We sell servo drives to builders of machine tools and have the matching motors made under contract. We need an AC servo motor with a holding brake, for horizontal and vertical ball-screw axes.

1. Output: 1.3 kW from our 200 V three-phase drive. That means 8.3 N m continuous at 1,500 rpm, 24.9 N m for 3 s, and a top speed of 3,000 rpm.
2. Control: rotor inertia of 12 to 20 kg cm², to suit heavy tables. Cogging under 2% of rated torque.
3. Shaft load: 980 N sideways, 18 mm from the tip, together with 392 N endwise either way. Calculated bearing life of at least 15,000 h at 1,500 rpm.
4. Holding: at least 10 N m with the power off, released by 24 V.
5. Position: absolute at switch-on, at least 20 bits a turn.
6. Mounting: 130 mm square flange, pilot 110 h7 and 6 mm high, four 9 mm holes on a 145 mm circle. The M8 cap screws go in from the motor's side.
7. Shaft end: 22 h6, tip 55 mm before the mounting face, key 8 x 7 x 36, M6 thread in the end.
8. Connectors: both on top. Power is a MIL-DTL-5015 receptacle, size 18-10; signals use an M16 receptacle with 12 pins.
9. Room: at most 230 mm behind the mounting face and 115 mm above the shaft axis, and no wider than the flange. At most 11 kg.
10. Surroundings: IP65, air up to 40 °C, gear oil splashing on the shaft exit. No fan. The customer bolts the motor to a steel plate of about 400 x 400 x 20 mm.
11. Protection: a winding temperature signal for the drive's PTC input.
12. Service: a repair shop must be able to change the encoder and the brake without touching the winding.
13. Volume and price: 20,000 a year. This is a middle-priced product; cost counts, but a motor that comes back costs us more.

# The design

## What the numbers ask for

Stations count backward from the mounting face, in mm.

- **Power:** 8.3 N m at 1,500 rpm (157 rad/s) is 1.3 kW.
- **Shaft:** the side load acts at station -37. With bearing centres at 11.5 and 157, the front one carries 980 x 194 / 145.5 = 1,307 N and the rear one 327 N.
- **Length:** bearings, core, brake and encoder share 230 mm. This is the hardest limit.

## Spending the length

| Choice | Taken | Alternative | Why it loses |
|---|---|---|---|
| Rotor | Bore 78, core 60 long | Bore 55 | Torque goes with D²L, so the core grows to 121 and the motor to about 268 behind the face. The core's inertia also halves |
| Winding | 12 tooth coils, ends 11 high | Distributed winding, ends about 25 high | Adds 28 and reaches 236 |
| Frame | Extruded tube between two castings | One deep cast pot | 1° of draft over 92 is 1.6 a side. Boring that away opens porous metal, which must then hold a shrink fit |
| Brake | Before the rear bearing | Behind it | Lining dust shares the encoder's room, and the shorter bearing span loads the front bearing more |

The core lies at stations 27 to 87, the brake at 114 to 148.5, the rear bearing at 150 to 164 and the encoder from 171. The cover ends at 207.6.

## Torque from a short core

Eight poles face twelve teeth. Each tooth has 26 turns of 1.3 mm wire, and four coils in series give 104 turns a phase. I assume 0.85 T in the gap with hot magnets, which gives 0.98 mWb a pole. Then 104 x 0.866 x 0.966 x 0.98 mWb = 0.085 Wb, or 0.72 N m per ampere.

- Rated torque takes about 11.5 A. Peak torque takes an estimated 37 A as the iron saturates.
- At 3,000 rpm the back voltage is about 131 V between lines, which leaves a 200 V drive room to push current.
- A phase holds 18.2 m of wire, 0.34 ohm at 130 °C, so the copper loses 3 x 11.5² x 0.34 = 135 W.

Twelve slots and eight poles cog every 15°. Two rows of magnets offset by 7.5° therefore cancel the main ripple. The tab in the rotor sheet's bore lies 3.75° from a pole, so one sheet turned over makes the second row.

The rotor's inertia is about 16 kg cm²: core 9.3, magnets 4.0, end plates 1.1, brake parts 1.2, the rest of the shaft 0.6.

## Holding the core in a warm aluminium tube

The core's rim is 122.18 and the housing's bore 122, and the housing goes on at 220 °C. Gauged bands keep the interference between 0.13 and 0.28. Aluminium outgrows the core by 0.0014 mm/K, so 90 K of heating takes 0.126. The loosest pair is left with only a few microns. The tube's four waists, 2.5 thick, yield once as the fit closes. That uses up interference in the tighter pairs, so their hot grip must be worked out too.

Past about 113 °C the loosest pair lets go. A core that turned would tear the phase leads and let a vertical axis drop until the brake closes, so a 3 mm spring pin goes through the housing into a notch in the core. Peak torque pushes on it with 410 N, about 90 MPa of shear; such a pin takes about 3,100 N. How far it tips in the 3.6 of aluminium round it is still to be calculated. It sits under the pedestal, inside the gasket, and the shrinking fixture keeps hole and notch in line. The notch leaves 3.9 of the yoke's 5.7, about 2.1 T over a width of 3, which the cogging test must take in.

The waists are there for the mounting screws. An M8 cap head, 13 across, clears the round by 2.5 and the lobe's side by 2.1.

## Shaft, bearings and brake

A 6206 in front is the fixed bearing, held by a retainer plate on its outer ring and by a collar and circlip on its inner ring. A 6204 behind slides against a wave washer of 115 N. In the worse axial direction P = 0.56 x 1,307 + 1.75 x 507 = 1,620 N. With a rating of 19.5 kN that gives about 19,000 h at 1,500 rpm. The grease's life in the hot motor needs its own sum.

At the 22 mm shoulder the bending stress is 980 x 29.5 / 1,045 = 28 MPa. Doubled for the fillet, and with 12 MPa of shear at peak torque, it is about 60. The circlip's groove has 17, or about 70 with its sharp corners. C45 stands about 200 in rotating bending.

The bought brake holds 12 N m. Its 50 mm bore passes over the 47 mm rear bearing, so it comes off with the rear shield.

## Keeping oil and water out

A 30 x 45 x 7 fluororubber seal faces the oil, on a hardened track; at 3,000 rpm the lip runs at 4.7 m/s. O-rings of 1.5 cord, squeezed by 0.3, close both ends of the housing. They are NBR, good for about 100 °C; if the heat run finds the joints hotter, they and the pedestal gasket must become fluororubber. Metal pads stop the cover and pedestal gaskets at 1.6 of their 2 mm.

## Pieces and how they are made

| Piece | Material | Process |
|---|---|---|
| Front flange, rear shield, encoder cover, pedestal | A380 | Die-cast, seats and joints machined |
| Housing | 6063-T6 | Extruded, sawn, bored, milled |
| Shaft | C45 | Turned, keyways milled, seal track induction hardened, seats ground |
| Stator and rotor laminations, 120 each | M400-50A, 0.5 thick | Stamped in one die |
| Balance plates, two | Stainless 304 | Stamped, bore ground |
| Bearing retainer | DC01 | Stamped, zinc plated |
| Tie screws, four | 23MnB4 | Cold headed, thread rolled, hardened |
| End insulators, board carrier | PPS-GF40 | Injection moulded |
| Slot liners and wedges, 12 each | Aramid paper; aramid pressboard | Die-cut |
| Coils, 12 | Copper with class H enamel | Wound on the teeth |
| Connection board | Polyimide-glass, four layers of 4 oz copper | Etched |
| Cover and pedestal gaskets | NBR | Die-cut |

At 20,000 motors a year the casting dies pay, and the castings need draft and even walls. The rotor sheet, 68.6 across over its ribs, comes out of the stator sheet's 78 opening, so 2.4 million rotor sheets need no strip of their own. The stainless end plates take no flux from the magnets and hold the balancing putty.

Bearings, seals, magnets, brake, encoder (23 bits), receptacles, thermistors and small fasteners are bought.

## Leads that cannot reach the rotor

A ring-shaped board behind the coils joins the 24 coil ends. Three 1.5 mm² leads drop from the power receptacle through the pedestal, are tied to a tongue on the board's carrier, and are soldered while the rear is open. A tube on the carrier stands between them and the shaft. The receptacle's pins carry 23 A, twice the rated current.

Brake and thermistor leads pass the shield in a sealing insert and plug in under the signal receptacle. A loop in them lets the cover come off with the plugs in. The encoder has its own harness to the same receptacle.

## Order of assembly and service

1. Stack, insulate and wind the core. Fit and solder the board, dip in class H varnish and bake, and shrink the housing on.
2. Drive in the core's pin. Fit the pedestal and power receptacle; solder and tie the leads.
3. Shrink plates and stacks on the shaft; glue and band the magnets. Fit the brake hub, then press on the rear bearing with the shaft's tip on the anvil, so no ball carries the force. Balance.
4. Press the rotor into the flange's bearing and fit the circlip.
5. Guide the wound housing over the rotor. The gap is 0.7 a side at the band and 1.2 between brake hub and carrier, so this needs a fixture.
6. Add the shield with its brake, the four tie screws, the encoder and cover, then the oil seal and key.

For service, four screws free the cover and expose the encoder. With the encoder off, the leads unplugged and the sealing insert out, the tie screws release shield and brake together; the thermistors' plug passes back through the insert's hole. A new or refitted encoder must be aligned to the magnets again.

## Check against the brief

| Need | Verdict |
|---|---|
| 1. Torque, speed | Calculated as above, with the winding at up to 162 °C on a bright plate and the beads quiet up to 165 °C; continuous and peak ratings to be tested |
| 2. Inertia; cogging | Met, about 16 kg cm²; cogging to be tested |
| 3. Shaft load, life | Met, about 19,000 h calculated; grease life open |
| 4. Holding | Met, 12 N m with the power off, released by 24 V |
| 5. Position | Met, 23 bits |
| 6, 7, 8. Interfaces | Met: flange 130, pilot 109.98 (h7) by 6, four 9 holes on 145; shaft end 21.99 (h6), tip at -55, key 8 x 7 x 36, M6; 18-10 and 12-pin M16 receptacles on top |
| 9. Room; mass | Met: 207.6 behind the face, 103.6 above the axis, 130 wide; 9.7 kg estimated |
| 10. IP65, 40 °C | IP65 and oil splash to be tested; 40 °C not shown yet: an estimated 162 °C suits a winding of class H (180 °C), but is 3 K from the beads' trip; heat run to confirm |
| 11. Temperature signal | Met: three 170 °C beads in series, one in each phase |
| 12. Service | Met, by the steps above |
| 13. Volume; price | Processes suit 20,000 a year; not costed |

Weak spots, and what they call for before release:

- **Heat:** I estimate 116 to 136 °C at the thermistors on a painted plate and up to 145 °C on a bright one. A 3 s peak puts 1,400 W into 0.65 kg of copper and adds about 17 K, which makes 162 °C. Plain PET film is a 130 °C material, and 140 °C beads would trip at full load. Liners, wedges, enamel, varnish and board are therefore class H, good for 180 °C, and the beads are 170 °C ones, which may trip from 165 °C. That leaves only 3 K, so the heat run has to confirm it all, with such a peak at its end. If the beads trip, the core must grow into the 22 mm still free.
- **Hot core grip:** the loosest fit must be tested at 24.9 N m and 110 °C. In an overload, and on a bright plate perhaps at rated load, the core can get hotter before the beads trip, and then only the pin can keep it from turning. The heat run must read the core too; if it passes 110 °C at rated load, the core must grow, as under Heat.
- **Power receptacle:** it is ordered with a short back, 5 mm behind its flange. The room under the flange is 14 mm deep, and the leads need the rest for their bends. The supplier must confirm that back, or the pedestal must grow; 11 mm of height are free.

design.py (build123d, millimetres) builds the pieces and their assembly, and ends with product, the parts list, where each made piece names the folder of its shop programs. Its other words: bodies: what moves as one, the first standing still; joins: how the copies of a body hold; joints: a tree, each at 0 in the pose drawn; flexible: thin and springy; cables: drawn only; order: each copy with the way it comes from, and how far; show: about six seconds of the product at work; stands: false if it is held, hung or bolted down; mounted: what a wall, door or bench holds; set: formed after fitting; in_place: wound, tied or threaded where it sits; carries: the load of its use; yearly: how many are made in a year; spec: the ratings, loads, sizes and flows of such a product; drives: what moves each axis; tolerances: datums, sizes and fits that matter, by piece. Part 1 of 2:

FILE: design.py
"""AC servo motor, 130 frame, 1.3 kW, with holding brake, oil seal and absolute encoder.

Round pieces are built along their own Z, which is the motor's axis, with Y up.
A station is a distance along that axis, backward from the mounting face.
"""
import functools
import math

from build123d import *


# Threads: pitch and tap drill
THREADS = {2.5: (0.45, 2.05), 3: (0.5, 2.5), 4: (0.7, 3.3), 5: (0.8, 4.2), 6: (1.0, 5.0)}
DRILL_POINT = 140
STOCK = 0.5  # machining stock on the die castings
LEAD_IN = 0.5
CAST_FILLET = 1  # at the roots of hubs, ribs and walls
FIT = 0.03  # play of a spigot in its bore

# Front flange: 130 servo frame, pilot 110 h7, four holes of 9 on a 145 circle
FRAME = 130
AXIS_HEIGHT = FRAME / 2
FLANGE_CORNER = 20
FLANGE_T = 12
FLANGE_EDGE = 0.8
FLANGE_DRAFT = 1.5
PILOT_D = 110
PILOT_TURNED = PILOT_D - 0.02
PILOT_H = 6
BOLT_CIRCLE = 145
BOLT_HOLE = 9
BOLT_SINK = 10.4
BOLT_WAIST = (3.7, BOLT_SINK / 2 - 3.7)  # radius and depth of the cored hole where its cast countersink ends
RIBS = 8
RIB_W = 6
POCKET_R = (30.3, 48.4)
POCKET_CORNER = 2.2
POCKET_EDGE = 0.5  # cast chamfer round each pocket
POCKET_DRAFT = 4
DISH_FLOOR = 2.5
HOLLOW_FLOOR = 4
DISH_R = 57.5
DISH_FILLETS = (2, 5)  # at the hub and at the rim
DISH_RIBS = 6
DISH_RIB = (4, 9.5)  # width and height
FRONT_HUB_R = 35
CORE_WAIST = 1.8  # where the cores of the two die halves meet
CORNER_HOLLOW = (63.4, 3.8, 35.5, 9)  # radius, width, first angle and arc, behind each corner
CORNER_PIN = (44.6, 59.6, 4.4)  # place and diameter of a hollow on each side of a bolt hole
TIE_LEAD = (3.7, 8)  # cored lead of the tie screws' threads

# Oil seal 30 x 45 x 7 (DIN 3760) and the bearings 6206 and 6204
SEAL = (30, 45, 7)
SEAL_FLOOR = 1.3
FRONT_BEARING = (30, 62, 16)
FRONT_BALL = 9.5
FRONT_BEARING_AT = 3.5
FRONT_BEARING_END = FRONT_BEARING_AT + FRONT_BEARING[2]
FRONT_HUB_END = FRONT_BEARING_END - 0.2  # short of the outer ring, so the retainer nips it
FRONT_WEB_BORE = 42
FRONT_RELIEF = (56, 0.9)  # keeps the shoulder off the inner ring and the seals
REAR_BEARING = (20, 47, 14)
REAR_BALL = 8
REAR_BEARING_AT = 150
REAR_BEARING_END = REAR_BEARING_AT + REAR_BEARING[2]
WAVE_GAP = 2
WAVE_WASHER = (40, 46.4, 0.5, 4)  # bore, outside, strip and waves; 2.9 high when free, 115 N as fitted
RETAINER = (54, 2)  # bore and thickness
RETAINER_EAR = 4.5
RETAINER_SCREW_R = 35
RETAINER_HOLE = 4.5

# Housing: an extrusion of four crowned lobes
HOUSING_L = 92
HOUSING_END = FLANGE_T + HOUSING_L
LOBE_HALF = 42.7
LOBE_CROWN = 800
LOBE_CORNER = 3
WAIST_R = 63.5
WAIST_FILLET = 6
GROOVE_AT = (24, 30)
GROOVE = (2, 0.8)  # width and depth
GROOVE_CORNER = 0.35
SEAM = 0.5
EXTRUDED_BORE = 120
FRONT_BORE = 121
STATOR_BORE = 122  # JS7
BORE_LEAD = (0.5, 1)  # lead-in for the O-rings
SPIGOT_L = 5
O_CORD = 1.5
O_GROOVE = (1.55, 2.15, 1.2)  # from the joint face, width, depth under the bore
TIE_AT = (-37.2, 57.2)
TIE_HOLE = 5.5
TIE_L = 107  # between the stock lengths, so the screw is headed to suit
TIE_HEAD = (8.5, 5, 4, 2.7)  # diameter, height, socket across flats and its depth
TIE_SHANK = 4.5  # the rolling diameter of M5
TIE_THREAD_L = 16
TIE_WASHER = (5.3, 9, 1)  # ISO 7092
TIE_THREAD = (8.8, 10)  # depth of thread and drill in the flange
DOWEL = (2, 8)
DOWEL_AT = (14.5, -62)
DOWEL_DEPTH = 4.5  # in the housing
DOWEL_SOCKET = (2.1, 4.5)  # in the shields

# Rear shield, from the housing's end
SHIELD_L = 49
SHIELD_END = HOUSING_END + SHIELD_L
SHIELD_DRAFT = 0.7
SHIELD_EDGE = 0.8
EAR_T = 6.5
NOTCH_HALF = 30.7
CORING_WALL = 2
CORING = ((18, LOBE_HALF - CORING_WALL), (CORING_WALL - NOTCH_HALF, -18))  # spans of the hollows in each lobe
CORING_DEPTH = (18.5, 24.5)  # from the joint face and from the back
SHIELD_WALL = 4.5
SHIELD_FLOOR = SHIELD_L - SHIELD_WALL
SHIELD_ROOM_R = 58.2
REAR_HUB_R = 28
REAR_SEAT_END = REAR_BEARING_END + WAVE_GAP - HOUSING_END
REAR_HUB_END = REAR_SEAT_END + 3
REAR_WEB_BORE = 36
COVER_SPIGOT = (72.5, 78, 4)  # bore, outside, height
COVER_SCREW_R = 52
COVER_BOSS = (9, 10.5)  # diameter and height

# Brake, 24 V, 12 N m, and encoder, 23 bits
BRAKE_D = 92
BRAKE_FIELD_L = 21
BRAKE_AT = 114
BRAKE_BORE = (50, 57)  # of the coil cup and of the two plates: the rear bearing passes through the brake
BRAKE_HUB = (25, 36, 20)
SPLINE = (55, 2, 26, 11)  # DIN 5480: reference diameter, module, teeth, and its length on the hub
SPLINE_PLAY = 0.06
BRAKE_DISC_D = 74
BRAKE_DOWEL = (4, 8)
BRAKE_DOWEL_AT = (32.3, 0)
BRAKE_RECESS = (BRAKE_D + 0.06, 2)
BRAKE_FACE = HOUSING_END + SHIELD_FLOOR
BRAKE_SCREW_R = 32
ENCODER_D = 46
ENCODER_L = 22
ENCODER_AT = HOUSING_END + REAR_HUB_END + 2
ENCODER_SCREW_R = 28.5
ENCODER_POST = 7
ENCODER_EAR_T = 1.5
ENCODER_HUB = (9, 16, 15)
ENCODER_SOCKET = (14, 8, 5.5)
ENCODER_SOCKET_Y = -16
PLUG_GRIP = 0.04  # of a plug's friction lock

# The brake's and the thermistors' leads pass the shield's rear wall in a slit sealing insert, and plug into the encoder receptacle
PASSAGE = (8, 46)  # diameter and height above the axis: their plugs pass it, the thermistors' over the fitted brake
PASSAGE_COLLAR = (10, 1.2)
PASSAGE_SQUEEZE = 0.4  # on the insert's radius
PHASE_LEAD, BRAKE_LEAD, PTC_LEAD = 2.1, 1.4, 1
BRAKE_LANE = (0.9, 44.2)  # each side of the middle, and above the axis
PTC_LANE = (0.7, 46.8)
BRAKE_PLUG_W, PTC_PLUG_W = 4.4, 3.6
SMALL_PLUG = (3, 7, 4)  # thickness, length, and depth of its socket
SMALL_PLUG_X = 5.6

# Gaskets: free and fitted thickness; metal pads stop the cover and the pedestal at 20% squeeze
FRAME_GASKET = (2, 1.6)
PLUG_GASKET = (1, 0.8)
COVER_GASKET_W = 3
PEDESTAL_GASKET_W = 2.5
COVER_PAD = 8
COVER_GASKET_EYE = (COVER_PAD + 0.2, 12.4)  # round each pad, so that the gasket cannot turn

COVER_AT = SHIELD_END + FRAME_GASKET[1]
COVER_L = 53
COVER_R = 42.3
COVER_WALL = 3
COVER_DRAFT = 1.3
COVER_FLANGE = (45.5, 5)  # radius and thickness
COVER_EAR_R = 6.4
COVER_HOLE = 4.5
TUNNEL_HALF = (10.5, 17.5)  # inside and outside
TUNNEL_ROOF = 47
PAD_TOP = 51
PAD_HOLE = 19
SIGNAL_AT = 189.5
SIGNAL_FLANGE = (33.5, 3, 3)  # side, corner, thickness
SIGNAL_COLLAR = (21.5, 5.7)
SIGNAL_COUPLING = (16, 0.75, 6)  # M16 thread of IEC 61076-2-106: diameter, pitch, turns
SIGNAL_BARREL = (15.1, 11)
SIGNAL_SCREWS = 27.5
SIGNAL_BODY = 6  # under the flange

# Pedestal and power receptacle: MIL-DTL-5015 shell 18 with insert 18-10, a 1 1/8-18 UNEF coupling thread and screws on a 27 square
POWER_AT = 92.5
PEDESTAL = 35.3
PEDESTAL_CORNER = 3
PEDESTAL_SEAT = 64.5
PEDESTAL_FOOT = PEDESTAL_SEAT + FRAME_GASKET[1]
PEDESTAL_H = 15.5
PEDESTAL_TOP = PEDESTAL_FOOT + PEDESTAL_H
PEDESTAL_DRAFT = 1.2
PEDESTAL_WALL = 3
PEDESTAL_FLOOR = 2.2  # above the pad
PEDESTAL_SCREWS = (10.3, (-7.5, 5.2))  # each side of the middle, and the two rows
PEDESTAL_HOLE = 3.4
LEAD_AT = (0, 1)  # from the pedestal's middle
LEAD_HOLE = 11
LEAD_BORE = 8.5
LEAD_BUSH = (7.2, 10.4, 2.3)  # bore, and the diameter and length of its collar, which lines the housing's hole to the end
LEAD_SPIGOT = 3.6
EARTH_AT = (-2.1, -9.2)  # the lug lies on the bare housing, in a window of the pedestal's floor
EARTH_WINDOW = 8.6
EARTH_WASHER = (4.3, 8, 0.5)  # DIN 6798
LUG_T = 0.8
LUG_BARREL = (3.4, 5.9, 7.5)  # diameter, distance from the screw and height of its upright barrel
POWER_SCREWS = 27
POWER_FLANGE_T = 3.5
POWER_THREAD = (1.125 * 25.4, 25.4 / 18, 8)  # diameter, pitch, turns
POWER_BARREL = (27, 17.7)
POWER_PINS = ((-5.2, 0), (0, 5.2), (5.2, 0), (0, -5.2))  # U, V, W, earth
SOLDER_CUP = (2, 5)  # ends of the insert and of the cups under the flange

# Stator: 12 slots, one coil a tooth
CORE_AT = 27
CORE_L = 60
SHEET = 0.5
SHEETS = round(CORE_L / SHEET)
CORE_END = CORE_AT + CORE_L
SHRINK_FIT = 0.18  # the housing goes on at 220 C; it grows 0.0014 a kelvin more than the core, so 0.05 is left at 110 C
STATOR_D = STATOR_BORE + SHRINK_FIT
STATOR_BAND = (-0.03, 0.08)  # under and over, on the blanked rim: the smallest core stays tight in the hot housing
# A spring pin through the housing's wall, under the pedestal, keeps the core from turning when the hot housing's grip fades
CORE_PIN = (3, 5)
CORE_PIN_AT = (5.2, -12.8)  # from the pedestal's middle
# Notches along the core's back clock it on the shrinking fixture, clear the tips of the screws above it, and take the pin: place, width, floor above the axis
CORE_NOTCHES = ((-EARTH_AT[0], 5, 60.2), (-PEDESTAL_SCREWS[0], 4, 59.5), (PEDESTAL_SCREWS[0], 4, 59.5), (-CORE_PIN_AT[0], CORE_PIN[0] + 0.2, 59.3))
AIR_BORE = 78
TEETH = 12
TOOTH_STEP = 360 / TEETH
FIRST_TOOTH = 90 + TOOTH_STEP / 2
TOOTH_W = 11
SHOE_BACK = 41.2
SLOT_FLOOR = 54.4
SLOT_BACK = 55.4  # across the slot's middle, where the yoke is thinnest
SLOT_MOUTH = 3.2  # the winder's needle is 2.4 wide, and the lane between two coils is as wide as the mouth
SLOT_CORNER = 0.5
PEG_R = 57.3
PEG = (3, 3)
PEG_PLAY = 0.3  # takes up the moulding's scatter from peg to peg
LINER_T = 0.25
LINER_OVER = 3  # creepage from the wire to the core
LINER_TOE = 9.35
WEDGE = (7.6, 1, 2)  # width, thickness, and the length of its pointed ends
CAP_H = 5
CHEEK = (1.5, 17, 11)  # thickness, width, height
FOOT = (59.8, 2.2)  # radius and thickness
COPPER = 1.3
WIRE = COPPER + 0.06  # over its class H enamel
WIRE_PITCH = 1.4
WIRE_BEND = 2.5
LAYERS = (8, 7, 7, 4)  # turns
CARRIER_AT = CORE_END + CHEEK[2]
CARRIER = (SPLINE[0] + 2, 105, 2)  # bore, outside, thickness; the bore passes over the rotor's rear bearing and brake hub
CARRIER_PILOT = (1.6, 6)  # wall and length, inside the cheeks
CARRIER_KEY = 4  # between two cheeks
CARRIER_GUARD = 12  # height of the tube between the leads and the shaft
CARRIER_TONGUE = (9.3, 51.8, 53.8, 8.5)  # width, underside and top above the axis, height; the leads are tied to it
FUNNEL = (4.2, 1.5)  # gathers a coil's tail into the board's hole
STUD = (3, 4.8, 1)  # diameter, and that and the height of its staked head
STUD_HOLE = STUD[0] + 0.1
STUD_R = 46.5
LEAD_TIE = (2.5, 0.8, CARRIER_TONGUE[0] / 2 - 0.05, 4.8)  # width, thickness of its two turns, half its span, and its front edge from the carrier
BOARD = (CARRIER[0] + 4, 103, 1.6)  # bore, outside, thickness
BOARD_AT = CARRIER_AT + CARRIER[2]
TAIL = CHEEK[2] + CARRIER[2] + BOARD[2] + 1
TAIL_HOLE = 1.6
LEAD_PAD_R = 34
LEAD_PAD_ANGLES = (77, 90, 103)  # U, V, W
LEAD_PAD_HOLE = 2.2
THERMISTOR = (2.4, 6)

# Rotor: 8 poles, north and south outward by turns, in two offset rows
POLES = 8
ROW_OFFSET = 7.5
ROW_L = CORE_L / 2
ROTOR_BORE = 36
ROTOR_BORE_BAND = (-0.045, 0.025)  # under and over, on the punched bore: the widest stack is tight on the shaft
ROTOR_R = 33.5
ROTOR_RIB = (1.5, 0.8)
ROTOR_TAB = (3.9, 2)
MAGNET_H = (4.5, 1.5)  # at the middle and at the edge
MAGNET_ARC = 42
MAGNET_L = ROW_L - 0.5  # short of its stack, so that nothing bears on its ends
GLUE = 0.05
BAND_T = 0.3
BALANCE_PLATE = (75, 2.5)  # not magnetic, so that it takes no flux from the magnets' ends
BALANCE_HOLES = (12, 5, 28)  # count, diameter and radius of the holes for the balancing putty

# Shaft: end 22 h6, its tip 55 before the mounting face, with an 8 x 7 key and an M6 hole
SHAFT_TIP = -55
SHAFT_D = 22
SHAFT_SHOULDER = -7.5
SHAFT_CHAMFER = 0.4
SHAFT_FILLET = 1.5
KEY = (8, 7, 36)
KEYWAY_DEPTH = 4
KEYWAY_W = KEY[0] - 0.02
END_THREAD = (22, 26)  # depth of thread and drill
END_SINK = 10.5
SEAL_TRACK_D = 29.96
FRONT_CLIP = (28.6, 1.5, 1.6)  # DIN 471: groove, thickness, groove width
BRAKE_CLIP = (23.9, 1.2, 1.3)  # DIN 471
K5 = 0.01  # bearing seats
COLLAR_D = 39
COLLAR_END = CORE_AT - BALANCE_PLATE[1]
CORE_SEAT_D = ROTOR_BORE + 0.04  # stacks and plates go on at 180 C, under a press
CORE_SEAT_END = CORE_END + BALANCE_PLATE[1] + 1.5
CORE_KEYWAY = (4, 2.3)
NECK_D = 30
BRAKE_SEAT_D = BRAKE_HUB[0] - 0.02
BRAKE_HUB_END = BRAKE_AT + BRAKE_HUB[2]
STUB_NECK_D = 15
STUB_D = ENCODER_HUB[0] - 0.02
STUB_AT = ENCODER_AT - 1
SHAFT_END = ENCODER_AT + 12
STUB_THREAD = (11, 14)
STUB_SINK = 5  # the 60 degree centre


def tan(degrees):
    return math.tan(math.radians(degrees))


def turn(point, degrees):
    """The point turned about the axis."""
    c, s = math.cos(math.radians(degrees)), math.sin(math.radians(degrees))
    return (point[0] * c - point[1] * s, point[0] * s + point[1] * c)


def ring_of(point, count, first=0):
    return [turn(point, first + k * 360 / count) for k in range(count)]


BOLT_HOLES = ring_of((BOLT_CIRCLE / 2, 0), 4, 45)
TIE_HOLES = ring_of(TIE_AT, 4)
RETAINER_HOLES = ring_of((0, RETAINER_SCREW_R), 3)
BRAKE_HOLES = ring_of((0, -BRAKE_SCREW_R), 3)
ENCODER_HOLES = ring_of((0, ENCODER_SCREW_R), 3)
COVER_HOLES = ring_of((COVER_SCREW_R, 0), 4, 45)
POWER_HOLES = ring_of((POWER_SCREWS / 2, POWER_SCREWS / 2), 4)
SIGNAL_HOLES = ring_of((SIGNAL_SCREWS / 2, SIGNAL_SCREWS / 2), 4)
PEDESTAL_HOLES = [(side * PEDESTAL_SCREWS[0], row) for row in PEDESTAL_SCREWS[1] for side in (-1, 1)]
PEGS = ring_of((PEG_R, 0), 3, 60)
STUDS = ring_of((STUD_R, 0), 4, 45)
PUTTY_HOLES = ring_of((BALANCE_HOLES[2], 0), BALANCE_HOLES[0])
LEAD_PADS = [turn((LEAD_PAD_R, 0), angle) for angle in LEAD_PAD_ANGLES]

# Blind threads: depth of thread and of drill
RETAINER_THREAD = (9.5, 11.5)
COVER_THREAD = (10.5, 12.5)
ENCODER_THREAD = (7.5, 9)
SIGNAL_THREAD = (7.5, 9)
POWER_SCREW_THREAD = (7, 8.5)


# Sketches and tools that several pieces share

def half_section(points):
    """Half of a round piece's section, from (radius, z) corners."""
    with BuildSketch(Plane.XZ) as section:
        with BuildLine():
            Polyline(*points, close=True)
        make_face()
    return section.sketch


def turned(points):
    with BuildPart() as body:
        revolve(half_section(points), Axis.Z)
    return body.part


def level(sketch, z):
    return Pos(0, 0, z) * sketch


def disc(diameter, z=0, at=(0, 0)):
    with BuildSketch(Plane.XY.offset(z)) as outline:
        with Locations(at):
            Circle(diameter / 2)
    return outline.sketch


def drilled(diameter, depth, thread=None):
    """A blind hole down from z = 0 with the drill's point; thread: its diameter and depth."""
    r = diameter / 2
    mouth = [(thread[0] / 2, 0), (thread[0] / 2, -thread[1]), (r, -thread[1])] if thread else [(r, 0)]
    return turned([(0, 0), *mouth, (r, -depth), (0, -depth - r / tan(DRILL_POINT / 2))])


def tapped(size, depths):
    return drilled(THREADS[size][1], depths[1], (size, depths[0]))


def facing_front(points, z):
    """Places for holes that enter a face which looks toward the shaft end."""
    return [Location((x, y, z), (180, 0, 0)) for x, y in points]


def facing_rear(points, z):
    return [Location((x, y, z)) for x, y in points]


def lobes(notched=False, inset=0):
    """The body's outline: four crowned lobes on a round waist. notched cuts each lobe back on one side."""
    side, waist = LOBE_HALF - inset, WAIST_R - inset
    short = NOTCH_HALF if notched else side
    with BuildSketch() as lobe:
        with Locations((0, FRAME / 2 - LOBE_CROWN)):
            Circle(LOBE_CROWN - inset)
        with Locations((-short, LOBE_HALF)):
            Rectangle(short + side, FRAME, align=Align.MIN, mode=Mode.INTERSECT)
    with BuildSketch() as outline:
        Circle(waist)
        with PolarLocations(0, 4):
            add(lobe.sketch)
        reach = lambda v: math.hypot(v.X, v.Y)
        at_root = lambda v, half: reach(v) < waist + 0.01 and min(abs(abs(v.X) - half), abs(abs(v.Y) - half)) < 0.01
        fillet([v for v in outline.vertices() if reach(v) > waist + 1], LOBE_CORNER - inset)
        fillet([v for v in outline.vertices() if at_root(v, side) or at_root(v, short)], WAIST_FILLET + inset)
    return outline.sketch


def coring(span, spigot, depth, angle, inset=0):
    """A hollow outside the cast spigot that keeps the wall of a lobe even; it opens on z = 0. inset follows the lobe's own draft."""
    with BuildPart() as hollow:
        with BuildSketch() as mouth:
            with Locations((0, FRAME / 2 - LOBE_CROWN)):
                Circle(LOBE_CROWN - CORING_WALL - inset)
            with Locations((span[0] + inset, 0)):
                Rectangle(span[1] - span[0] - 2 * inset, FRAME, align=Align.MIN, mode=Mode.INTERSECT)
            Circle(spigot / 2 - 3 * inset, mode=Mode.SUBTRACT)
            fillet(mouth.vertices(), 1.6)
        extrude(amount=depth)
        draft(hollow.faces().sort_by(Axis.Z)[1:-1], Plane.XY, math.copysign(angle, depth))
    return hollow.part


def spigot_profile(bore, face, way):
    """A spigot with its O-ring groove, from the joint face to its end; way: +1 or -1 along z."""
    r, root = (bore - FIT) / 2, bore / 2 - O_GROOVE[2]
    start, end = O_GROOVE[0], O_GROOVE[0] + O_GROOVE[1]
    steps = [(r, 0), (r, start), (root, start), (root, end), (r, end), (r, SPIGOT_L - LEAD_IN), (r - LEAD_IN, SPIGOT_L)]
    return [(radius, face + way * z) for radius, z in steps]


# The frame

def pilot_pocket(inset):
    with BuildSketch() as pocket:
        Circle(POCKET_R[1] - inset)
        Circle(POCKET_R[0] + inset, mode=Mode.SUBTRACT)
        apex = (RIB_W / 2 + inset) / math.sin(math.pi / RIBS)
        Polygon((0, apex), (FRAME * tan(180 / RIBS), apex + FRAME), (-FRAME * tan(180 / RIBS), apex + FRAME), align=None, mode=Mode.INTERSECT)
        fillet(pocket.vertices(), POCKET_CORNER - inset)
    return pocket.sketch


def corner_hollow(depth):
    radius, width, first, arc = CORNER_HOLLOW
    with BuildPart() as hollow:
        with BuildSketch():
            with BuildLine():
                middle = CenterArc((0, 0), radius, first, arc)
            SlotArc(middle, width)
        extrude(amount=-depth, taper=3.3)
    return hollow.part


@functools.cache
def flange_casting():
    back, nose, hub_end = FLANGE_T + STOCK, -PILOT_H - STOCK, FRONT_HUB_END + STOCK
    with BuildPart() as pocket:
        extrude(level(pilot_pocket(POCKET_EDGE), POCKET_EDGE - PILOT_H), PILOT_H - POCKET_EDGE, dir=(0, 0, 1), taper=POCKET_DRAFT)
        fillet(pocket.edges().group_by(Axis.Z)[-1], 1)
        extrude(level(pilot_pocket(-STOCK), -PILOT_H - STOCK), STOCK + POCKET_EDGE, dir=(0, 0, 1), taper=45)
    with BuildPart() as casting:
        with BuildSketch(Plane.XY.offset(back)):
            RectangleRounded(FRAME, FRAME, FLANGE_CORNER)
        extrude(amount=-(back + STOCK), taper=FLANGE_DRAFT)
        chamfer(casting.edges().group_by(Axis.Z)[0], FLANGE_EDGE + STOCK)
        extrude(disc(PILOT_D + 3 * STOCK, -STOCK), -PILOT_H, taper=3)
        extrude(disc(FRONT_BORE + 3 * STOCK, back), SPIGOT_L, taper=3)
        # Dish behind the pilot, with the bearing hub, its screw bosses and ribs
        extrude(disc(2 * FRONT_HUB_R + 2, back), hub_end - back)
        floor = ((FRONT_HUB_R + 0.6, DISH_FLOOR), (DISH_R - 0.6, DISH_FLOOR))
        with BuildSketch(Plane.XZ) as dish:
            Polygon(*floor, (DISH_R + 0.1, hub_end), (FRONT_HUB_R, hub_end), align=None)
            for corner, radius in zip(floor, DISH_FILLETS):
                fillet(dish.vertices().sort_by_distance(corner)[0], radius)
        revolve(axis=Axis.Z, mode=Mode.SUBTRACT)
        for hole in RETAINER_HOLES:
            extrude(disc(9, DISH_FLOOR, hole), hub_end - DISH_FLOOR, taper=1.8)
        with BuildSketch(Plane.XY.offset(DISH_FLOOR)):
            with PolarLocations((FRONT_HUB_R + DISH_R) / 2, DISH_RIBS):
                Rectangle(DISH_R - FRONT_HUB_R + 4, DISH_RIB[0])
        extrude(amount=DISH_RIB[1], taper=3.5)
        # Cored bore, pockets of the pilot, hollows and bolt holes
        seal, web, seat = SEAL[1] / 2 - 0.3, FRONT_WEB_BORE / 2 - STOCK, FRONT_BEARING[1] / 2 - 0.3
        relief, sunk = FRONT_RELIEF[0] / 2, FRONT_BEARING_AT - FRONT_RELIEF[1]
        revolve(half_section([(0, nose), (seal, nose), (seal - 0.5, SEAL_FLOOR - STOCK), (web + 0.2, SEAL_FLOOR - STOCK), (web, CORE_WAIST), (web + 0.2, sunk), (relief - 0.7, sunk),
                              (relief + STOCK, FRONT_BEARING_AT + STOCK), (seat - 0.65, FRONT_BEARING_AT + STOCK), (seat, hub_end), (0, hub_end)]), Axis.Z, mode=Mode.SUBTRACT)
        with PolarLocations(0, RIBS, 180 / RIBS):
            add(pocket.part, mode=Mode.SUBTRACT)
        with Locations((0, 0, back)), PolarLocations(0, 4):
            for span in CORING:
                add(coring(span, FRONT_BORE + 4 * STOCK, HOLLOW_FLOOR - back, 3.3), mode=Mode.SUBTRACT)
            add(corner_hollow(back - HOLLOW_FLOOR), mode=Mode.SUBTRACT)
        for hole in (*ring_of(CORNER_PIN[:2], 4), *ring_of(CORNER_PIN[1::-1], 4)):
            extrude(disc(CORNER_PIN[2], back, hole), HOLLOW_FLOOR - back, taper=3.3, mode=Mode.SUBTRACT)
        for hole in TIE_HOLES:
            extrude(disc(TIE_LEAD[0], back, hole), -TIE_LEAD[1], taper=3.3, mode=Mode.SUBTRACT)
        with Locations(*BOLT_HOLES):
            add(turned([(0, -STOCK), (BOLT_SINK / 2 + STOCK, -STOCK), BOLT_WAIST, (BOLT_HOLE / 2 - 0.2, back), (0, back)]), mode=Mode.SUBTRACT)
    return casting.part


def flange_bore():
    """Seal seat, web and bearing seat, from the front."""
    seal, web, seat = SEAL[1] / 2, FRONT_WEB_BORE / 2, FRONT_BEARING[1] / 2
    return [(seal + 0.8, -PILOT_H), (seal, 0.8 - PILOT_H), (seal, SEAL_FLOOR), (web, SEAL_FLOOR), (web, FRONT_BEARING_AT), (seat, FRONT_BEARING_AT),
            (seat, FRONT_HUB_END - LEAD_IN), (seat + LEAD_IN, FRONT_HUB_END)]


def make_front_flange():
    pilot = PILOT_TURNED / 2
    with BuildPart() as flange:
        add(flange_casting())
        revolve(half_section([*flange_bore(), (DISH_R - 1, FRONT_HUB_END), (DISH_R - 1, FLANGE_T + SPIGOT_L), *spigot_profile(FRONT_BORE, FLANGE_T, 1)[::-1],
                              (FRAME, FLANGE_T), (FRAME, 0), (pilot, 0), (pilot, LEAD_IN - PILOT_H), (pilot - LEAD_IN, -PILOT_H)]), Axis.Z, mode=Mode.INTERSECT)
        with Locations(*facing_rear(BOLT_HOLES, FLANGE_T)):
            Hole(BOLT_HOLE / 2, FLANGE_T)
        with Locations(*facing_rear(TIE_HOLES, FLANGE_T)):
            add(tapped(5, TIE_THREAD), mode=Mode.SUBTRACT)
        with Locations(*facing_rear(RETAINER_HOLES, FRONT_HUB_END)):
            add(tapped(4, RETAINER_THREAD), mode=Mode.SUBTRACT)
        with Locations((*DOWEL_AT, FLANGE_T)):
            add(drilled(*DOWEL_SOCKET), mode=Mode.SUBTRACT)
    return flange.part


@functools.cache
def housing_section():
    with BuildSketch() as band:
        with Locations((0, FRAME / 2 - LOBE_CROWN)):
            Circle(LOBE_CROWN + 1)
            Circle(LOBE_CROWN - GROOVE[1], mode=Mode.SUBTRACT)
        with Locations(*[(side * x, FRAME / 2) for x in GROOVE_AT for side in (-1, 1)]):
            Rectangle(GROOVE[0], 10, mode=Mode.INTERSECT)
    with BuildSketch() as section:
        add(lobes())
        with PolarLocations(0, 4):
            add(band.sketch, mode=Mode.SUBTRACT)
        fillet([v for v in section.vertices() if GROOVE_AT[0] - GROOVE[0] < min(abs(v.X), abs(v.Y)) < GROOVE_AT[1] + GROOVE[0]], GROOVE_CORNER)
        Circle(EXTRUDED_BORE / 2, mode=Mode.SUBTRACT)
        with Locations(*TIE_HOLES):
            Circle(TIE_HOLE / 2, mode=Mode.SUBTRACT)
    return section.sketch


def housing_bore():
    front, rear, step = FRONT_BORE / 2, STATOR_BORE / 2, CORE_AT - FLANGE_T
    return [(front + BORE_LEAD[0], 0), (front, BORE_LEAD[1]), (front, step), (rear, step), (rear, HOUSING_L - BORE_LEAD[1]), (rear + BORE_LEAD[0], HOUSING_L)]


SEAT_FROM = POWER_AT - PEDESTAL / 2 - 0.5 - FLANGE_T
POWER_Z = POWER_AT - FLANGE_T


def make_housing():
    with BuildPart() as blank:
        extrude(lobes(), HOUSING_L)
        chamfer(blank.edges().group_by(Axis.Z)[-1], SEAM)
    with BuildPart() as housing:
        extrude(housing_section(), HOUSING_L)
        add(blank.part, mode=Mode.INTERSECT)
        revolve(half_section([(0, 0), *housing_bore(), (0, HOUSING_L)]), Axis.Z, mode=Mode.SUBTRACT)
        # Bare seat of the pedestal, with the lead hole, the core pin's hole and the threads for its screws and the earth screw
        with Locations((0, PEDESTAL_SEAT, SEAT_FROM)):
            Box(FRAME, 2, HOUSING_L, align=(Align.CENTER, Align.MIN, Align.MIN), mode=Mode.SUBTRACT)
        with BuildSketch(Plane.XZ.offset(-PEDESTAL_SEAT)):
            for places, diameter in (([LEAD_AT], LEAD_HOLE), (PEDESTAL_HOLES, 3), ([EARTH_AT], 4), ([CORE_PIN_AT], CORE_PIN[0])):
                with Locations(*[(-x, POWER_Z + y) for x, y in places]):
                    Circle(diameter / 2)
        extrude(amount=10, mode=Mode.SUBTRACT)
        with Locations(*facing_front([DOWEL_AT], 0), *facing_rear([DOWEL_AT], HOUSING_L)):
            add(drilled(DOWEL[0] - 0.2, DOWEL_DEPTH + 1, (DOWEL[0], DOWEL_DEPTH)), mode=Mode.SUBTRACT)
    return housing.part


ENCODER_FACE = ENCODER_AT - HOUSING_END


@functools.cache
def shield_casting():
    floor, mouth = SHIELD_FLOOR - STOCK, -SPIGOT_L - STOCK
    with BuildPart() as casting:
        extrude(level(lobes(True, (EAR_T + STOCK) * tan(SHIELD_DRAFT)), EAR_T), SHIELD_L - EAR_T, taper=SHIELD_DRAFT)
        fillet(casting.edges().group_by(Axis.Z)[-1], SHIELD_EDGE)
        extrude(level(lobes(), -STOCK), EAR_T + STOCK, taper=SHIELD_DRAFT)
        extrude(disc(STATOR_BORE + 3 * STOCK, -STOCK), -SPIGOT_L, taper=3)
        # Behind: the cover's spigot, the bearing hub, the encoder's posts and the cover's pads
        inner, outer, top = COVER_SPIGOT[0] / 2, COVER_SPIGOT[1] / 2, SHIELD_L + COVER_SPIGOT[2]
        revolve(half_section([(inner, SHIELD_L), (inner + 0.4, top), (outer - 0.7, top), (outer - 0.2, top - 0.6), (outer, SHIELD_L)]), Axis.Z)
        extrude(disc(2 * REAR_HUB_R, SHIELD_L), REAR_HUB_END - SHIELD_L, taper=1.5)
        for hole in ENCODER_HOLES:
            extrude(disc(ENCODER_POST + 1, SHIELD_L, hole), ENCODER_FACE + STOCK - SHIELD_L, taper=1.5)
        fillet([edge for wire in casting.faces().filter_by(Plane.XY).filter_by_position(Axis.Z, SHIELD_L, SHIELD_L).sort_by(SortBy.AREA)[0].wires() for edge in wire.edges()], CAST_FILLET / 2)
        for hole in COVER_HOLES:
            extrude(disc(COVER_PAD, SHIELD_L, hole), FRAME_GASKET[1], taper=5)
        # Inside: the brake's room with its recess, the cored bearing seat and the bosses for the cover's screws
        ledge, recess, seat = SHIELD_FLOOR - BRAKE_RECESS[1], BRAKE_RECESS[0] / 2 - 0.4, REAR_BEARING[1] / 2 - 0.3
        room, web = SHIELD_ROOM_R - (SHIELD_L - 3 - mouth) * tan(1), SHIELD_L - 3
        revolve(half_section([(0, mouth), (SHIELD_ROOM_R, mouth), (room, web - 1), (room - 1, web), (recess + 4.2, web), (recess + 3.2, web - 1), (recess + 3, ledge), (recess, ledge), (recess - 0.15, floor), (seat, floor),
                              (seat - 0.7, REAR_SEAT_END - STOCK), (REAR_WEB_BORE / 2 + 0.3, REAR_SEAT_END - STOCK), (REAR_WEB_BORE / 2, REAR_HUB_END), (0, REAR_HUB_END)]),
                Axis.Z, mode=Mode.SUBTRACT)
        with BuildSketch(Plane.XY.offset(web)):
            with PolarLocations(COVER_SCREW_R + 2, 4, 45):
                SlotCenterToCenter(4, COVER_BOSS[0])
        extrude(amount=-COVER_BOSS[1], taper=3)
        for face, depth in ((-STOCK, CORING_DEPTH[0]), (SHIELD_L, -CORING_DEPTH[1])):
            with Locations((0, 0, face)), PolarLocations(0, 4):
                for span in CORING:
                    add(coring(span, STATOR_BORE + 4 * STOCK, depth, 2, max(face, 0) * tan(SHIELD_DRAFT)), mode=Mode.SUBTRACT)
    return casting.part


def shield_bore():
    """The brake's recess and the bearing seat, from the front."""
    recess, seat, ledge = BRAKE_RECESS[0] / 2, (REAR_BEARING[1] + 0.02) / 2, SHIELD_FLOOR - BRAKE_RECESS[1]
    return [(recess + LEAD_IN, ledge), (recess, ledge + LEAD_IN), (recess, SHIELD_FLOOR), (seat + 0.8, SHIELD_FLOOR), (seat, SHIELD_FLOOR + 0.8),
            (seat, REAR_SEAT_END), (REAR_WEB_BORE / 2 - 1, REAR_SEAT_END)]


def make_rear_shield():
    with BuildPart() as shield:
        add(shield_casting())
        revolve(half_section([(FRAME, 0), *spigot_profile(STATOR_BORE, 0, -1), (shield_bore()[0][0], -SPIGOT_L), *shield_bore(), (0, REAR_SEAT_END), (0, -SPIGOT_L - 2), (FRAME, -SPIGOT_L - 2)]),
                Axis.Z, mode=Mode.SUBTRACT)
        extrude(disc(FRAME, ENCODER_FACE), 2, mode=Mode.SUBTRACT)
        with Locations(*facing_rear(TIE_HOLES, EAR_T)):
            Cylinder(TIE_HOLE / 2, EAR_T, align=(Align.CENTER, Align.CENTER, Align.MAX), mode=Mode.SUBTRACT)
        with Locations(*facing_rear(BRAKE_HOLES, SHIELD_L)):
            Cylinder(COVER_HOLE / 2, SHIELD_WALL, align=(Align.CENTER, Align.CENTER, Align.MAX), mode=Mode.SUBTRACT)
        extrude(disc(BRAKE_DOWEL[0], SHIELD_L, BRAKE_DOWEL_AT), -SHIELD_WALL, mode=Mode.SUBTRACT)
        extrude(disc(PASSAGE[0], SHIELD_L, (0, PASSAGE[1])), -SHIELD_WALL - BRAKE_RECESS[1], mode=Mode.SUBTRACT)
        with Locations(*facing_rear(COVER_HOLES, SHIELD_L + FRAME_GASKET[1])):
            add(tapped(4, COVER_THREAD), mode=Mode.SUBTRACT)
        with Locations(*facing_rear(ENCODER_HOLES, ENCODER_FACE)):
            add(tapped(3, ENCODER_THREAD), mode=Mode.SUBTRACT)
        with Locations(*facing_front([DOWEL_AT], 0)):
            add(drilled(*DOWEL_SOCKET), mode=Mode.SUBTRACT)
    return shield.part


def keyhole(radius, half, top, corner):
    """The cover's section: a round with a tunnel on top for the receptacle."""
    with BuildSketch() as outline:
        with Locations(Rot(0, 0, 90)):
            Circle(radius)
        Rectangle(2 * half, top, align=(Align.CENTER, Align.MIN))
        fillet([v for v in outline.vertices() if abs(abs(v.X) - half) < 0.01], corner)
    return outline.sketch


def cover_foot():
    with BuildSketch() as foot:
        with Locations(Rot(0, 0, 90)):
            Circle(COVER_FLANGE[0])
        Rectangle(2 * TUNNEL_HALF[1] + 5, PAD_TOP + 3.5, align=(Align.CENTER, Align.MIN))
        fillet([v for v in foot.vertices() if v.Y > PAD_TOP], 3)
        with PolarLocations(COVER_SCREW_R - 5, 4, 45):
            SlotCenterToCenter(10, 2 * COVER_EAR_R)
        fillet([v for v in foot.vertices() if abs(math.hypot(v.X, v.Y) - COVER_FLANGE[0]) < 0.01 and min(abs(v.X), abs(v.Y)) > 1], 2)
    return foot.sketch


def cover_mouth(margin=0, top=TUNNEL_ROOF + 1):
    return keyhole(COVER_SPIGOT[1] / 2 + 0.2 + margin, TUNNEL_HALF[0] + 1 + margin, top + margin, 3)


PAD_Z = SIGNAL_AT - COVER_AT


@functools.cache
def cover_casting():
    with BuildPart() as room:
        extrude(level(cover_mouth(), -STOCK), COVER_L - COVER_WALL + STOCK, taper=COVER_DRAFT)
        fillet(room.edges().group_by(Axis.Z)[-1], 1.2)
    with BuildPart() as casting:
        extrude(keyhole(COVER_R, TUNNEL_HALF[1] + 1, PAD_TOP + 1.6, 2.5), COVER_L, taper=COVER_DRAFT)
        fillet(casting.edges().group_by(Axis.Z)[-1], 1)
        extrude(level(cover_foot(), -STOCK), COVER_FLANGE[1] + STOCK, taper=2.5)
        fillet(casting.faces().filter_by(Plane.XY).sort_by(Axis.Z)[1].inner_wires()[0].edges(), CAST_FILLET)
        add(room.part, mode=Mode.SUBTRACT)
    return casting.part


PAD_FROM = PAD_Z - SIGNAL_FLANGE[0] / 2 - 1


def make_encoder_cover():
    with BuildPart() as cover:
        add(cover_casting())
        extrude(disc(2 * FRAME), -2, mode=Mode.SUBTRACT)
        with Locations(*facing_rear(COVER_HOLES, COVER_FLANGE[1])):
            Cylinder(COVER_HOLE / 2, COVER_FLANGE[1], align=(Align.CENTER, Align.CENTER, Align.MAX), mode=Mode.SUBTRACT)
        with Locations((0, PAD_TOP, PAD_FROM)):
            Box(FRAME, 5, COVER_L, align=(Align.CENTER, Align.MIN, Align.MIN), mode=Mode.SUBTRACT)
        with Locations(Location((0, PAD_TOP, PAD_Z), (-90, 0, 0))):
            Cylinder(PAD_HOLE / 2, 8, align=(Align.CENTER, Align.CENTER, Align.MAX), mode=Mode.SUBTRACT)
            with Locations(*SIGNAL_HOLES):
                add(tapped(3, SIGNAL_THREAD), mode=Mode.SUBTRACT)
    return cover.part


def pedestal_foot(inset, corner):
    """What stands on the housing; the rest of the pedestal overhangs the rear shield."""
    front, rear = PEDESTAL / 2 - STOCK - inset, HOUSING_END - POWER_AT - SEAM - inset
    with BuildSketch() as foot:
        with Locations((0, (rear - front) / 2)):
            RectangleRounded(2 * front, front + rear, corner)
    return foot.sketch


@functools.cache
def pedestal_casting():
    top = PEDESTAL_H + STOCK
    with BuildPart() as casting:
        with BuildSketch(Plane.XY.offset(top)):
            RectangleRounded(PEDESTAL, PEDESTAL, PEDESTAL_CORNER)
        extrude(amount=-top, taper=PEDESTAL_DRAFT)
        # The bare pad inside the gasket takes the screws' pull, and earths the pedestal
        extrude(pedestal_foot(PEDESTAL_GASKET_W + 0.1, 1), -FRAME_GASKET[1], taper=4)
        extrude(disc(LEAD_HOLE - 0.2, -FRAME_GASKET[1], LEAD_AT), FRAME_GASKET[1] - LEAD_SPIGOT, taper=4)
        # Terminal room with screw bosses in its corners
        with BuildSketch(Plane.XY.offset(top)) as room:
            Rectangle(PEDESTAL - 2 * PEDESTAL_WALL, PEDESTAL - 2 * PEDESTAL_WALL)
            with Locations(*POWER_HOLES):
                Circle(3.1, mode=Mode.SUBTRACT)
            fillet(room.vertices(), 1.5)
        extrude(amount=PEDESTAL_FLOOR - top, taper=2.7, mode=Mode.SUBTRACT)
        with Locations(LEAD_AT):
            add(turned([(0, -LEAD_SPIGOT), (LEAD_BORE / 2 - 0.7, -LEAD_SPIGOT), (LEAD_BORE / 2 - 0.3, PEDESTAL_FLOOR), (0, PEDESTAL_FLOOR)]), mode=Mode.SUBTRACT)
    return casting.part


def make_pedestal():
    with BuildPart() as pedestal:
        add(pedestal_casting())
        extrude(disc(FRAME, PEDESTAL_H), 2, mode=Mode.SUBTRACT)
        with Locations(*facing_rear(POWER_HOLES, PEDESTAL_H)):
            add(tapped(2.5, POWER_SCREW_THREAD), mode=Mode.SUBTRACT)
        with Locations(*facing_rear(PEDESTAL_HOLES, PEDESTAL_FLOOR)):
            Hole(PEDESTAL_HOLE / 2, PEDESTAL_FLOOR + FRAME_GASKET[1])
        with BuildSketch(Plane.XY.offset(PEDESTAL_FLOOR)):
            with Locations((0, EARTH_AT[1])):
                SlotCenterToCenter(2 * abs(EARTH_AT[0]), EARTH_WINDOW)
        extrude(amount=-PEDESTAL_FLOOR - FRAME_GASKET[1], mode=Mode.SUBTRACT)
        with Locations(LEAD_AT):
            Hole(LEAD_BORE / 2)
    return pedestal.part


def retainer_outline():
    with BuildSketch() as plate:
        Circle(FRONT_HUB_R + 1)
        with Locations(*RETAINER_HOLES):
            Circle(RETAINER_EAR)
        fillet([v for v in plate.vertices() if abs(v.Y) > 1 and abs(math.hypot(v.X, v.Y) - FRONT_HUB_R - 1) < 0.01], 4)
    return plate.sketch


def make_bearing_retainer():
    with BuildPart() as retainer:
        with BuildSketch():
            add(retainer_outline())
            Circle(RETAINER[0] / 2, mode=Mode.SUBTRACT)
            with Locations(*RETAINER_HOLES):
                Circle(RETAINER_HOLE / 2, mode=Mode.SUBTRACT)
        extrude(amount=RETAINER[1])
    return retainer.part


def make_cover_gasket():
    top = PASSAGE[1] + PASSAGE_COLLAR[0] / 2 + 0.5
    with BuildPart() as gasket:
        with BuildSketch() as outline:
            add(cover_mouth(COVER_GASKET_W, top))
            with PolarLocations(COVER_SCREW_R / 2, 4, 45):
                SlotCenterToCenter(COVER_SCREW_R, COVER_GASKET_EYE[1])
            fillet([v for v in outline.vertices() if abs(abs(v.X) - abs(v.Y)) < COVER_GASKET_EYE[1] and math.hypot(v.X, v.Y) < COVER_FLANGE[0]], 3)
            add(cover_mouth(0, top), mode=Mode.SUBTRACT)
            with Locations(*COVER_HOLES):
                Circle(COVER_GASKET_EYE[0] / 2, mode=Mode.SUBTRACT)
        extrude(amount=FRAME_GASKET[0])
    return gasket.part


def make_pedestal_gasket():
    with BuildPart() as gasket:
        with BuildSketch():
            add(pedestal_foot(0, PEDESTAL_CORNER))
            add(pedestal_foot(PEDESTAL_GASKET_W, 1), mode=Mode.SUBTRACT)
        extrude(amount=FRAME_GASKET[0])
    return gasket.part

def make_tie_screw():
    head, high, key, socket = TIE_HEAD
    with BuildPart() as screw:
        revolve(half_section([(0, -TIE_L), (TIE_SHANK / 2 - 0.3, -TIE_L), (5 / 2, 0.6 - TIE_L), (5 / 2, TIE_THREAD_L - TIE_L), (TIE_SHANK / 2, TIE_THREAD_L - TIE_L), (TIE_SHANK / 2, 0),
                              (head / 2, 0), (head / 2, high - LEAD_IN), (head / 2 - LEAD_IN, high), (0, high)]), Axis.Z)
        with BuildSketch(Plane.XY.offset(high)):
            RegularPolygon(key / 2, 6, major_radius=False)
        extrude(amount=-socket, mode=Mode.SUBTRACT)
    return screw.part


# The stator; a tooth lies along +X

def slot_wall(inset, toe):
    """Corners of one slot's wall, from under one tooth shoe round to the next."""
    floor, side, shoe = SLOT_FLOOR - inset, TOOTH_W / 2 + inset, SHOE_BACK + inset
    knee = (SLOT_BACK - inset - floor * math.cos(math.pi / TEETH)) / math.sin(math.pi / TEETH)
    half = [(shoe, toe), (shoe, side), (floor, side), (floor, knee)]
    return [*half, *[turn((u, -v), TOOTH_STEP) for u, v in reversed(half)]]


def slot_outline():
    """One slot with its mouth, which runs on into the bore."""
    mouth = lambda u: (u, u * tan(TOOTH_STEP / 2) - SLOT_MOUTH / 2 / math.cos(math.pi / TEETH))
    inner = mouth(AIR_BORE / 2 - 3)
    with BuildSketch() as slot:
        Polygon(*reversed([inner, *slot_wall(0, mouth(SHOE_BACK)[1]), turn((inner[0], -inner[1]), TOOTH_STEP)]), align=None)
        fillet(slot.vertices(), SLOT_CORNER)
    return slot.sketch


def core_notch(x, width, floor):
    """Upright in the motor, so turned back by the first tooth's angle."""
    with BuildSketch() as notch:
        with Locations(Rot(0, 0, -FIRST_TOOTH) * Pos(x, floor)):
            RectangleRounded(width, 2.5, 0.3, align=(Align.CENTER, Align.MIN))
    return notch.sketch


def make_stator_lamination():
    with BuildPart() as lamination:
        with BuildSketch():
            Circle(STATOR_D / 2)
            Circle(AIR_BORE / 2, mode=Mode.SUBTRACT)
            with PolarLocations(0, TEETH):
                add(slot_outline(), mode=Mode.SUBTRACT)
            with Locations(*PEGS):
                Circle(PEG[0] / 2, mode=Mode.SUBTRACT)
            add([core_notch(*notch) for notch in CORE_NOTCHES], mode=Mode.SUBTRACT)
        extrude(amount=SHEET)
    return lamination.part


def make_slot_liner():
    with BuildPart() as liner:
        with BuildSketch():
            with BuildLine():
                outside = FilletPolyline(*slot_wall(0, LINER_TOE), radius=SLOT_CORNER)
                inside = FilletPolyline(*slot_wall(LINER_T, LINER_TOE), radius=SLOT_CORNER - LINER_T)
                for k in (0, -1):
                    Line(slot_wall(0, LINER_TOE)[k], slot_wall(LINER_T, LINER_TOE)[k])
            make_face()
        extrude(amount=CORE_L + 2 * LINER_OVER)
    return liner.part


def make_slot_wedge():
    """Closes a slot's mouth behind the liner's toes; it lies along Y."""
    wide, thick, point = WEDGE
    with BuildPart() as wedge:
        with BuildSketch() as strip:
            Rectangle(wide, CORE_L + 2 * (LINER_OVER + point))
            chamfer(strip.vertices(), point)
        extrude(amount=thick)
    return wedge.part


def make_end_insulator():
    thick, wide, high = CHEEK
    with BuildPart() as bobbin:
        # The cap that the wire bends over, hollow underneath, between two cheeks
        with BuildSketch(Plane.YZ.offset(SHOE_BACK - thick / 2)) as cap:
            Rectangle(TOOTH_W, CAP_H, align=(Align.CENTER, Align.MIN))
            fillet(cap.vertices().group_by(Axis.Y)[-1], WIRE_BEND - WIRE / 2)
        extrude(amount=SLOT_FLOOR - SHOE_BACK + thick)
        with BuildSketch():
            with Locations((SHOE_BACK - thick / 2, 0), (SLOT_FLOOR + thick / 2, 0)):
                Rectangle(thick, wide)
        extrude(amount=high, taper=0.7)
        with BuildSketch():
            with Locations(((SHOE_BACK + SLOT_FLOOR) / 2, 0)):
                RectangleRounded(SLOT_FLOOR - SHOE_BACK - 1, TOOTH_W - 2 * thick - 0.4, 1)
        extrude(amount=CAP_H - thick, taper=3, mode=Mode.SUBTRACT)
    with BuildPart() as insulator:
        with BuildSketch():
            Circle(FOOT[0])
            RegularPolygon(SLOT_FLOOR + 0.3, TEETH, major_radius=False, rotation=TOOTH_STEP / 2, mode=Mode.SUBTRACT)
        extrude(amount=FOOT[1])
        with PolarLocations(0, TEETH):
            add(bobbin.part)
        for peg in PEGS:
            extrude(disc(PEG[0] - PEG_PLAY, 0, peg), -PEG[1], taper=1.5)
    return insulator.part


def wire_corners():
    """The corners of one coil's wire, with their radii: from the first tail, layer upon layer, to the last."""
    place = lambda n: SHOE_BACK + LINER_T + 0.1 + WIRE / 2 + n * WIRE_PITCH
    side = lambda layer: TOOTH_W / 2 + LINER_T + WIRE / 2 + layer * WIRE_PITCH
    rise = lambda layer: CAP_H + WIRE / 2 + layer * WIRE_PITCH
    corners, n = [((place(0), -side(0), CORE_L + TAIL), 0)], 0
    for layer, turns in enumerate(LAYERS):
        radius = WIRE_BEND + layer * WIRE_PITCH
        for _ in range(turns):
            if len(corners) > 1:
                (_, _, height), bend = corners[-1]
                corners.append(((place(n), -side(layer), height), bend))
            corners.append(((place(n), -side(layer), -rise(layer)), radius))
            n += -1 if layer % 2 else 1
            corners.append(((place(n), side(layer), -rise(layer)), radius))
            corners.append(((place(n), side(layer), CORE_L + rise(layer)), radius))
    corners[-1] = ((*corners[-1][0][:2], CORE_L + TAIL), 0)
    return corners


COIL_TAILS = (wire_corners()[0][0][:2], wire_corners()[-1][0][:2])


def make_coil():
    corners = [(Vector(point), radius) for point, radius in wire_corners()]
    flat = lambda v: Vector(0, v.Y, v.Z).normalized()
    with BuildPart() as coil:
        with BuildLine() as path:
            last = corners[0][0]
            for (before, _), (corner, radius), (after, _) in zip(corners, corners[1:], corners[2:]):
                coming, going = flat(corner - before), flat(after - corner)
                start = Vector(last.X, corner.Y, corner.Z) - coming * radius
                Line(last, start)
                # Each of the two front corners takes half of the step to the next turn
                step = Vector((after - before).X / 2 if corner.Z < 0 else 0, 0, 0)
                on_bend = lambda t: start + coming * radius * math.sin(t * math.pi / 2) + going * radius * (1 - math.cos(t * math.pi / 2)) + step * t
                last = on_bend(1)
                if step.length:
                    Spline(*[on_bend(k / 6) for k in range(7)], tangents=(coming, going))
                else:
                    TangentArc(start, last, tangent=coming)
            Line(last, corners[-1][0])
        with BuildSketch(Plane(corners[0][0])):
            Circle(WIRE / 2)
        sweep(path=path.wire())
    return coil.part


def tail_holes():
    """For each coil, where its first and its last tail pass the board."""
    return [[turn(tail, FIRST_TOOTH + k * TOOTH_STEP) for tail in COIL_TAILS] for k in range(TEETH)]


@functools.cache
def carrier_moulding(stud_height):
    """Lies on the rear cheeks at z = 0, with its pilot and key between them; the board lies on its other face."""
    bore, outside, thick = CARRIER[0] / 2, CARRIER[1] / 2, CARRIER[2]
    pilot, guard, (wall, deep) = SHOE_BACK - CHEEK[0], BOARD[0] / 2 - 0.1, CARRIER_PILOT
    wide, under, top, high = CARRIER_TONGUE
    with BuildPart() as carrier:
        revolve(half_section([(bore, 0), (pilot - wall, 0), (pilot - wall + 0.1, -deep), (pilot - 0.7, -deep), (pilot - 0.1, 1 - deep), (pilot, 0), (outside, 0), (outside, thick),
                              (guard, thick), (guard - 0.2, CARRIER_GUARD - LEAD_IN), (guard - 0.6, CARRIER_GUARD), (bore + 0.2, CARRIER_GUARD)]), Axis.Z)
        with BuildSketch():
            with Locations((0, pilot - wall / 2)):
                Rectangle(CARRIER_KEY, CHEEK[0] + 0.5, align=(Align.CENTER, Align.MIN))
        extrude(amount=1 - deep, taper=2)
        with BuildSketch():
            with Locations((0, (under + top) / 2)):
                RectangleRounded(wide, top - under, 0.5)
        extrude(amount=high, taper=0.6)
        for stud in STUDS:
            extrude(disc(STUD[0], thick, stud), stud_height, taper=0.6)
        with Locations(*[hole for pair in tail_holes() for hole in pair]):
            add(turned([(0, 0), (FUNNEL[0] / 2, 0), (FUNNEL[1] / 2, thick - 0.5), (FUNNEL[1] / 2, thick), (0, thick)]), mode=Mode.SUBTRACT)
        for pad in LEAD_PADS:
            extrude(disc(FUNNEL[0], 0, pad), thick, mode=Mode.SUBTRACT)
    return carrier.part


def make_board_carrier():
    with BuildPart() as carrier:
        add(carrier_moulding(BOARD[2]))
        for stud in STUDS:
            extrude(disc(STUD[1], CARRIER[2] + BOARD[2], stud), STUD[2], taper=30)
    return carrier.part


def make_connection_board():
    with BuildPart() as board:
        with BuildSketch():
            Circle(BOARD[1] / 2)
            Circle(BOARD[0] / 2, mode=Mode.SUBTRACT)
            with Locations(*[hole for pair in tail_holes() for hole in pair]):
                Circle(TAIL_HOLE / 2, mode=Mode.SUBTRACT)
            with Locations(*LEAD_PADS):
                Circle(LEAD_PAD_HOLE / 2, mode=Mode.SUBTRACT)
            with Locations(*STUDS):
                Circle(STUD_HOLE / 2, mode=Mode.SUBTRACT)
        extrude(amount=BOARD[2])
    return board.part


# The rotor

def shaft_steps():
    """The shaft's diameters from the tip back: diameter, from, to, chamfer at its free edge."""
    return [(SHAFT_D - 0.01, SHAFT_TIP, SHAFT_SHOULDER, SHAFT_CHAMFER),
            (SEAL_TRACK_D, SHAFT_SHOULDER, FRONT_BEARING_AT - FRONT_CLIP[2] / 2, 0.8),
            (FRONT_BEARING[0] + K5, FRONT_BEARING_AT - FRONT_CLIP[2] / 2, FRONT_BEARING_END, 0),
            (COLLAR_D, FRONT_BEARING_END, COLLAR_END, 0),
            (CORE_SEAT_D, COLLAR_END, CORE_SEAT_END, 1),
            (NECK_D, CORE_SEAT_END, BRAKE_AT, LEAD_IN),
            (BRAKE_SEAT_D, BRAKE_AT, REAR_BEARING_AT, 0.3),
            (REAR_BEARING[0] + K5, REAR_BEARING_AT, REAR_BEARING_END + 1, 0.8),
            (STUB_NECK_D, REAR_BEARING_END + 1, STUB_AT, LEAD_IN),
            (STUB_D, STUB_AT, SHAFT_END, LEAD_IN)]


def shaft_profile():
    points = []
    for diameter, start, end, edge in shaft_steps():
        r = diameter / 2
        if start < FRONT_BEARING_END:
            points += [(r - edge, start)] * bool(edge) + [(r, start + edge), (r, end)]
        else:
            points += [(r, start), (r, end - edge)] + [(r - edge, end)] * bool(edge)
    return points


CLIP_GROOVES = ((FRONT_CLIP[0], FRONT_BEARING_AT - FRONT_CLIP[2], FRONT_CLIP[2]), (BRAKE_CLIP[0], BRAKE_HUB_END, BRAKE_CLIP[2]))
# Keyways: width, floor above the axis, stations of the two end centres
KEYWAYS = ((KEYWAY_W, SHAFT_D / 2 - KEYWAY_DEPTH, SHAFT_TIP - KEY[0], SHAFT_TIP + KEY[2] - KEY[0] / 2),
           (CORE_KEYWAY[0], ROTOR_BORE / 2 - CORE_KEYWAY[1], CORE_AT, CORE_SEAT_END + CORE_KEYWAY[0]),
           (KEYWAY_W, BRAKE_HUB[0] / 2 - KEYWAY_DEPTH, BRAKE_AT + 0.5 + KEY[0] / 2, BRAKE_HUB_END - 1.5 - KEY[0] / 2))


def make_shaft():
    with BuildPart() as shaft:
        revolve(half_section([(0, SHAFT_TIP), *shaft_profile(), (0, SHAFT_END)]), Axis.Z)
        fillet(shaft.edges().filter_by(GeomType.CIRCLE).filter_by_position(Axis.Z, SHAFT_SHOULDER - 0.1, SHAFT_SHOULDER + 0.1).sort_by(SortBy.RADIUS)[0], SHAFT_FILLET)
        for diameter, start, width in CLIP_GROOVES:
            revolve(half_section([(diameter / 2, start), (COLLAR_D, start), (COLLAR_D, start + width), (diameter / 2, start + width)]), Axis.Z, mode=Mode.SUBTRACT)
        for width, floor, start, end in KEYWAYS:
            with BuildSketch(Plane.XZ.offset(-floor)):
                with Locations((0, (start + end) / 2)):
                    SlotCenterToCenter(end - start, width, rotation=90)
            extrude(amount=-KEYWAY_DEPTH - 1, mode=Mode.SUBTRACT)
        with Locations(*facing_front([(0, 0)], SHAFT_TIP)):
            add(tapped(6, END_THREAD), mode=Mode.SUBTRACT)
            Cone(0, END_SINK / 2, END_SINK / 2, align=(Align.CENTER, Align.CENTER, Align.MAX), mode=Mode.SUBTRACT)
        with Locations((0, 0, SHAFT_END)):
            add(tapped(4, STUB_THREAD), mode=Mode.SUBTRACT)
            Cone(0, STUB_SINK / 2, STUB_SINK / 2 / tan(30), align=(Align.CENTER, Align.CENTER, Align.MAX), mode=Mode.SUBTRACT)
    return shaft.part


def make_rotor_lamination():
    # The tab lies half the rows' offset from a pole, so the second stack is the first turned over
    with BuildPart() as lamination:
        with BuildSketch() as sheet:
            Circle(ROTOR_R)
            with PolarLocations(ROTOR_R, POLES, (360 / POLES + ROW_OFFSET) / 2):
                RectangleRounded(2 * ROTOR_RIB[1], ROTOR_RIB[0], 0.3)
            Circle(ROTOR_BORE / 2, mode=Mode.SUBTRACT)
            with Locations((0, ROTOR_BORE / 2)):
                RectangleRounded(ROTOR_TAB[0], 2 * ROTOR_TAB[1], 0.4)
        extrude(amount=SHEET)
    return lamination.part


def make_balance_plate():
    with BuildPart() as plate:
        with BuildSketch():
            Circle(BALANCE_PLATE[0] / 2)
            Circle(ROTOR_BORE / 2, mode=Mode.SUBTRACT)
            with Locations(*PUTTY_HOLES):
                Circle(BALANCE_HOLES[1] / 2, mode=Mode.SUBTRACT)
        extrude(amount=BALANCE_PLATE[1])
    return plate.part
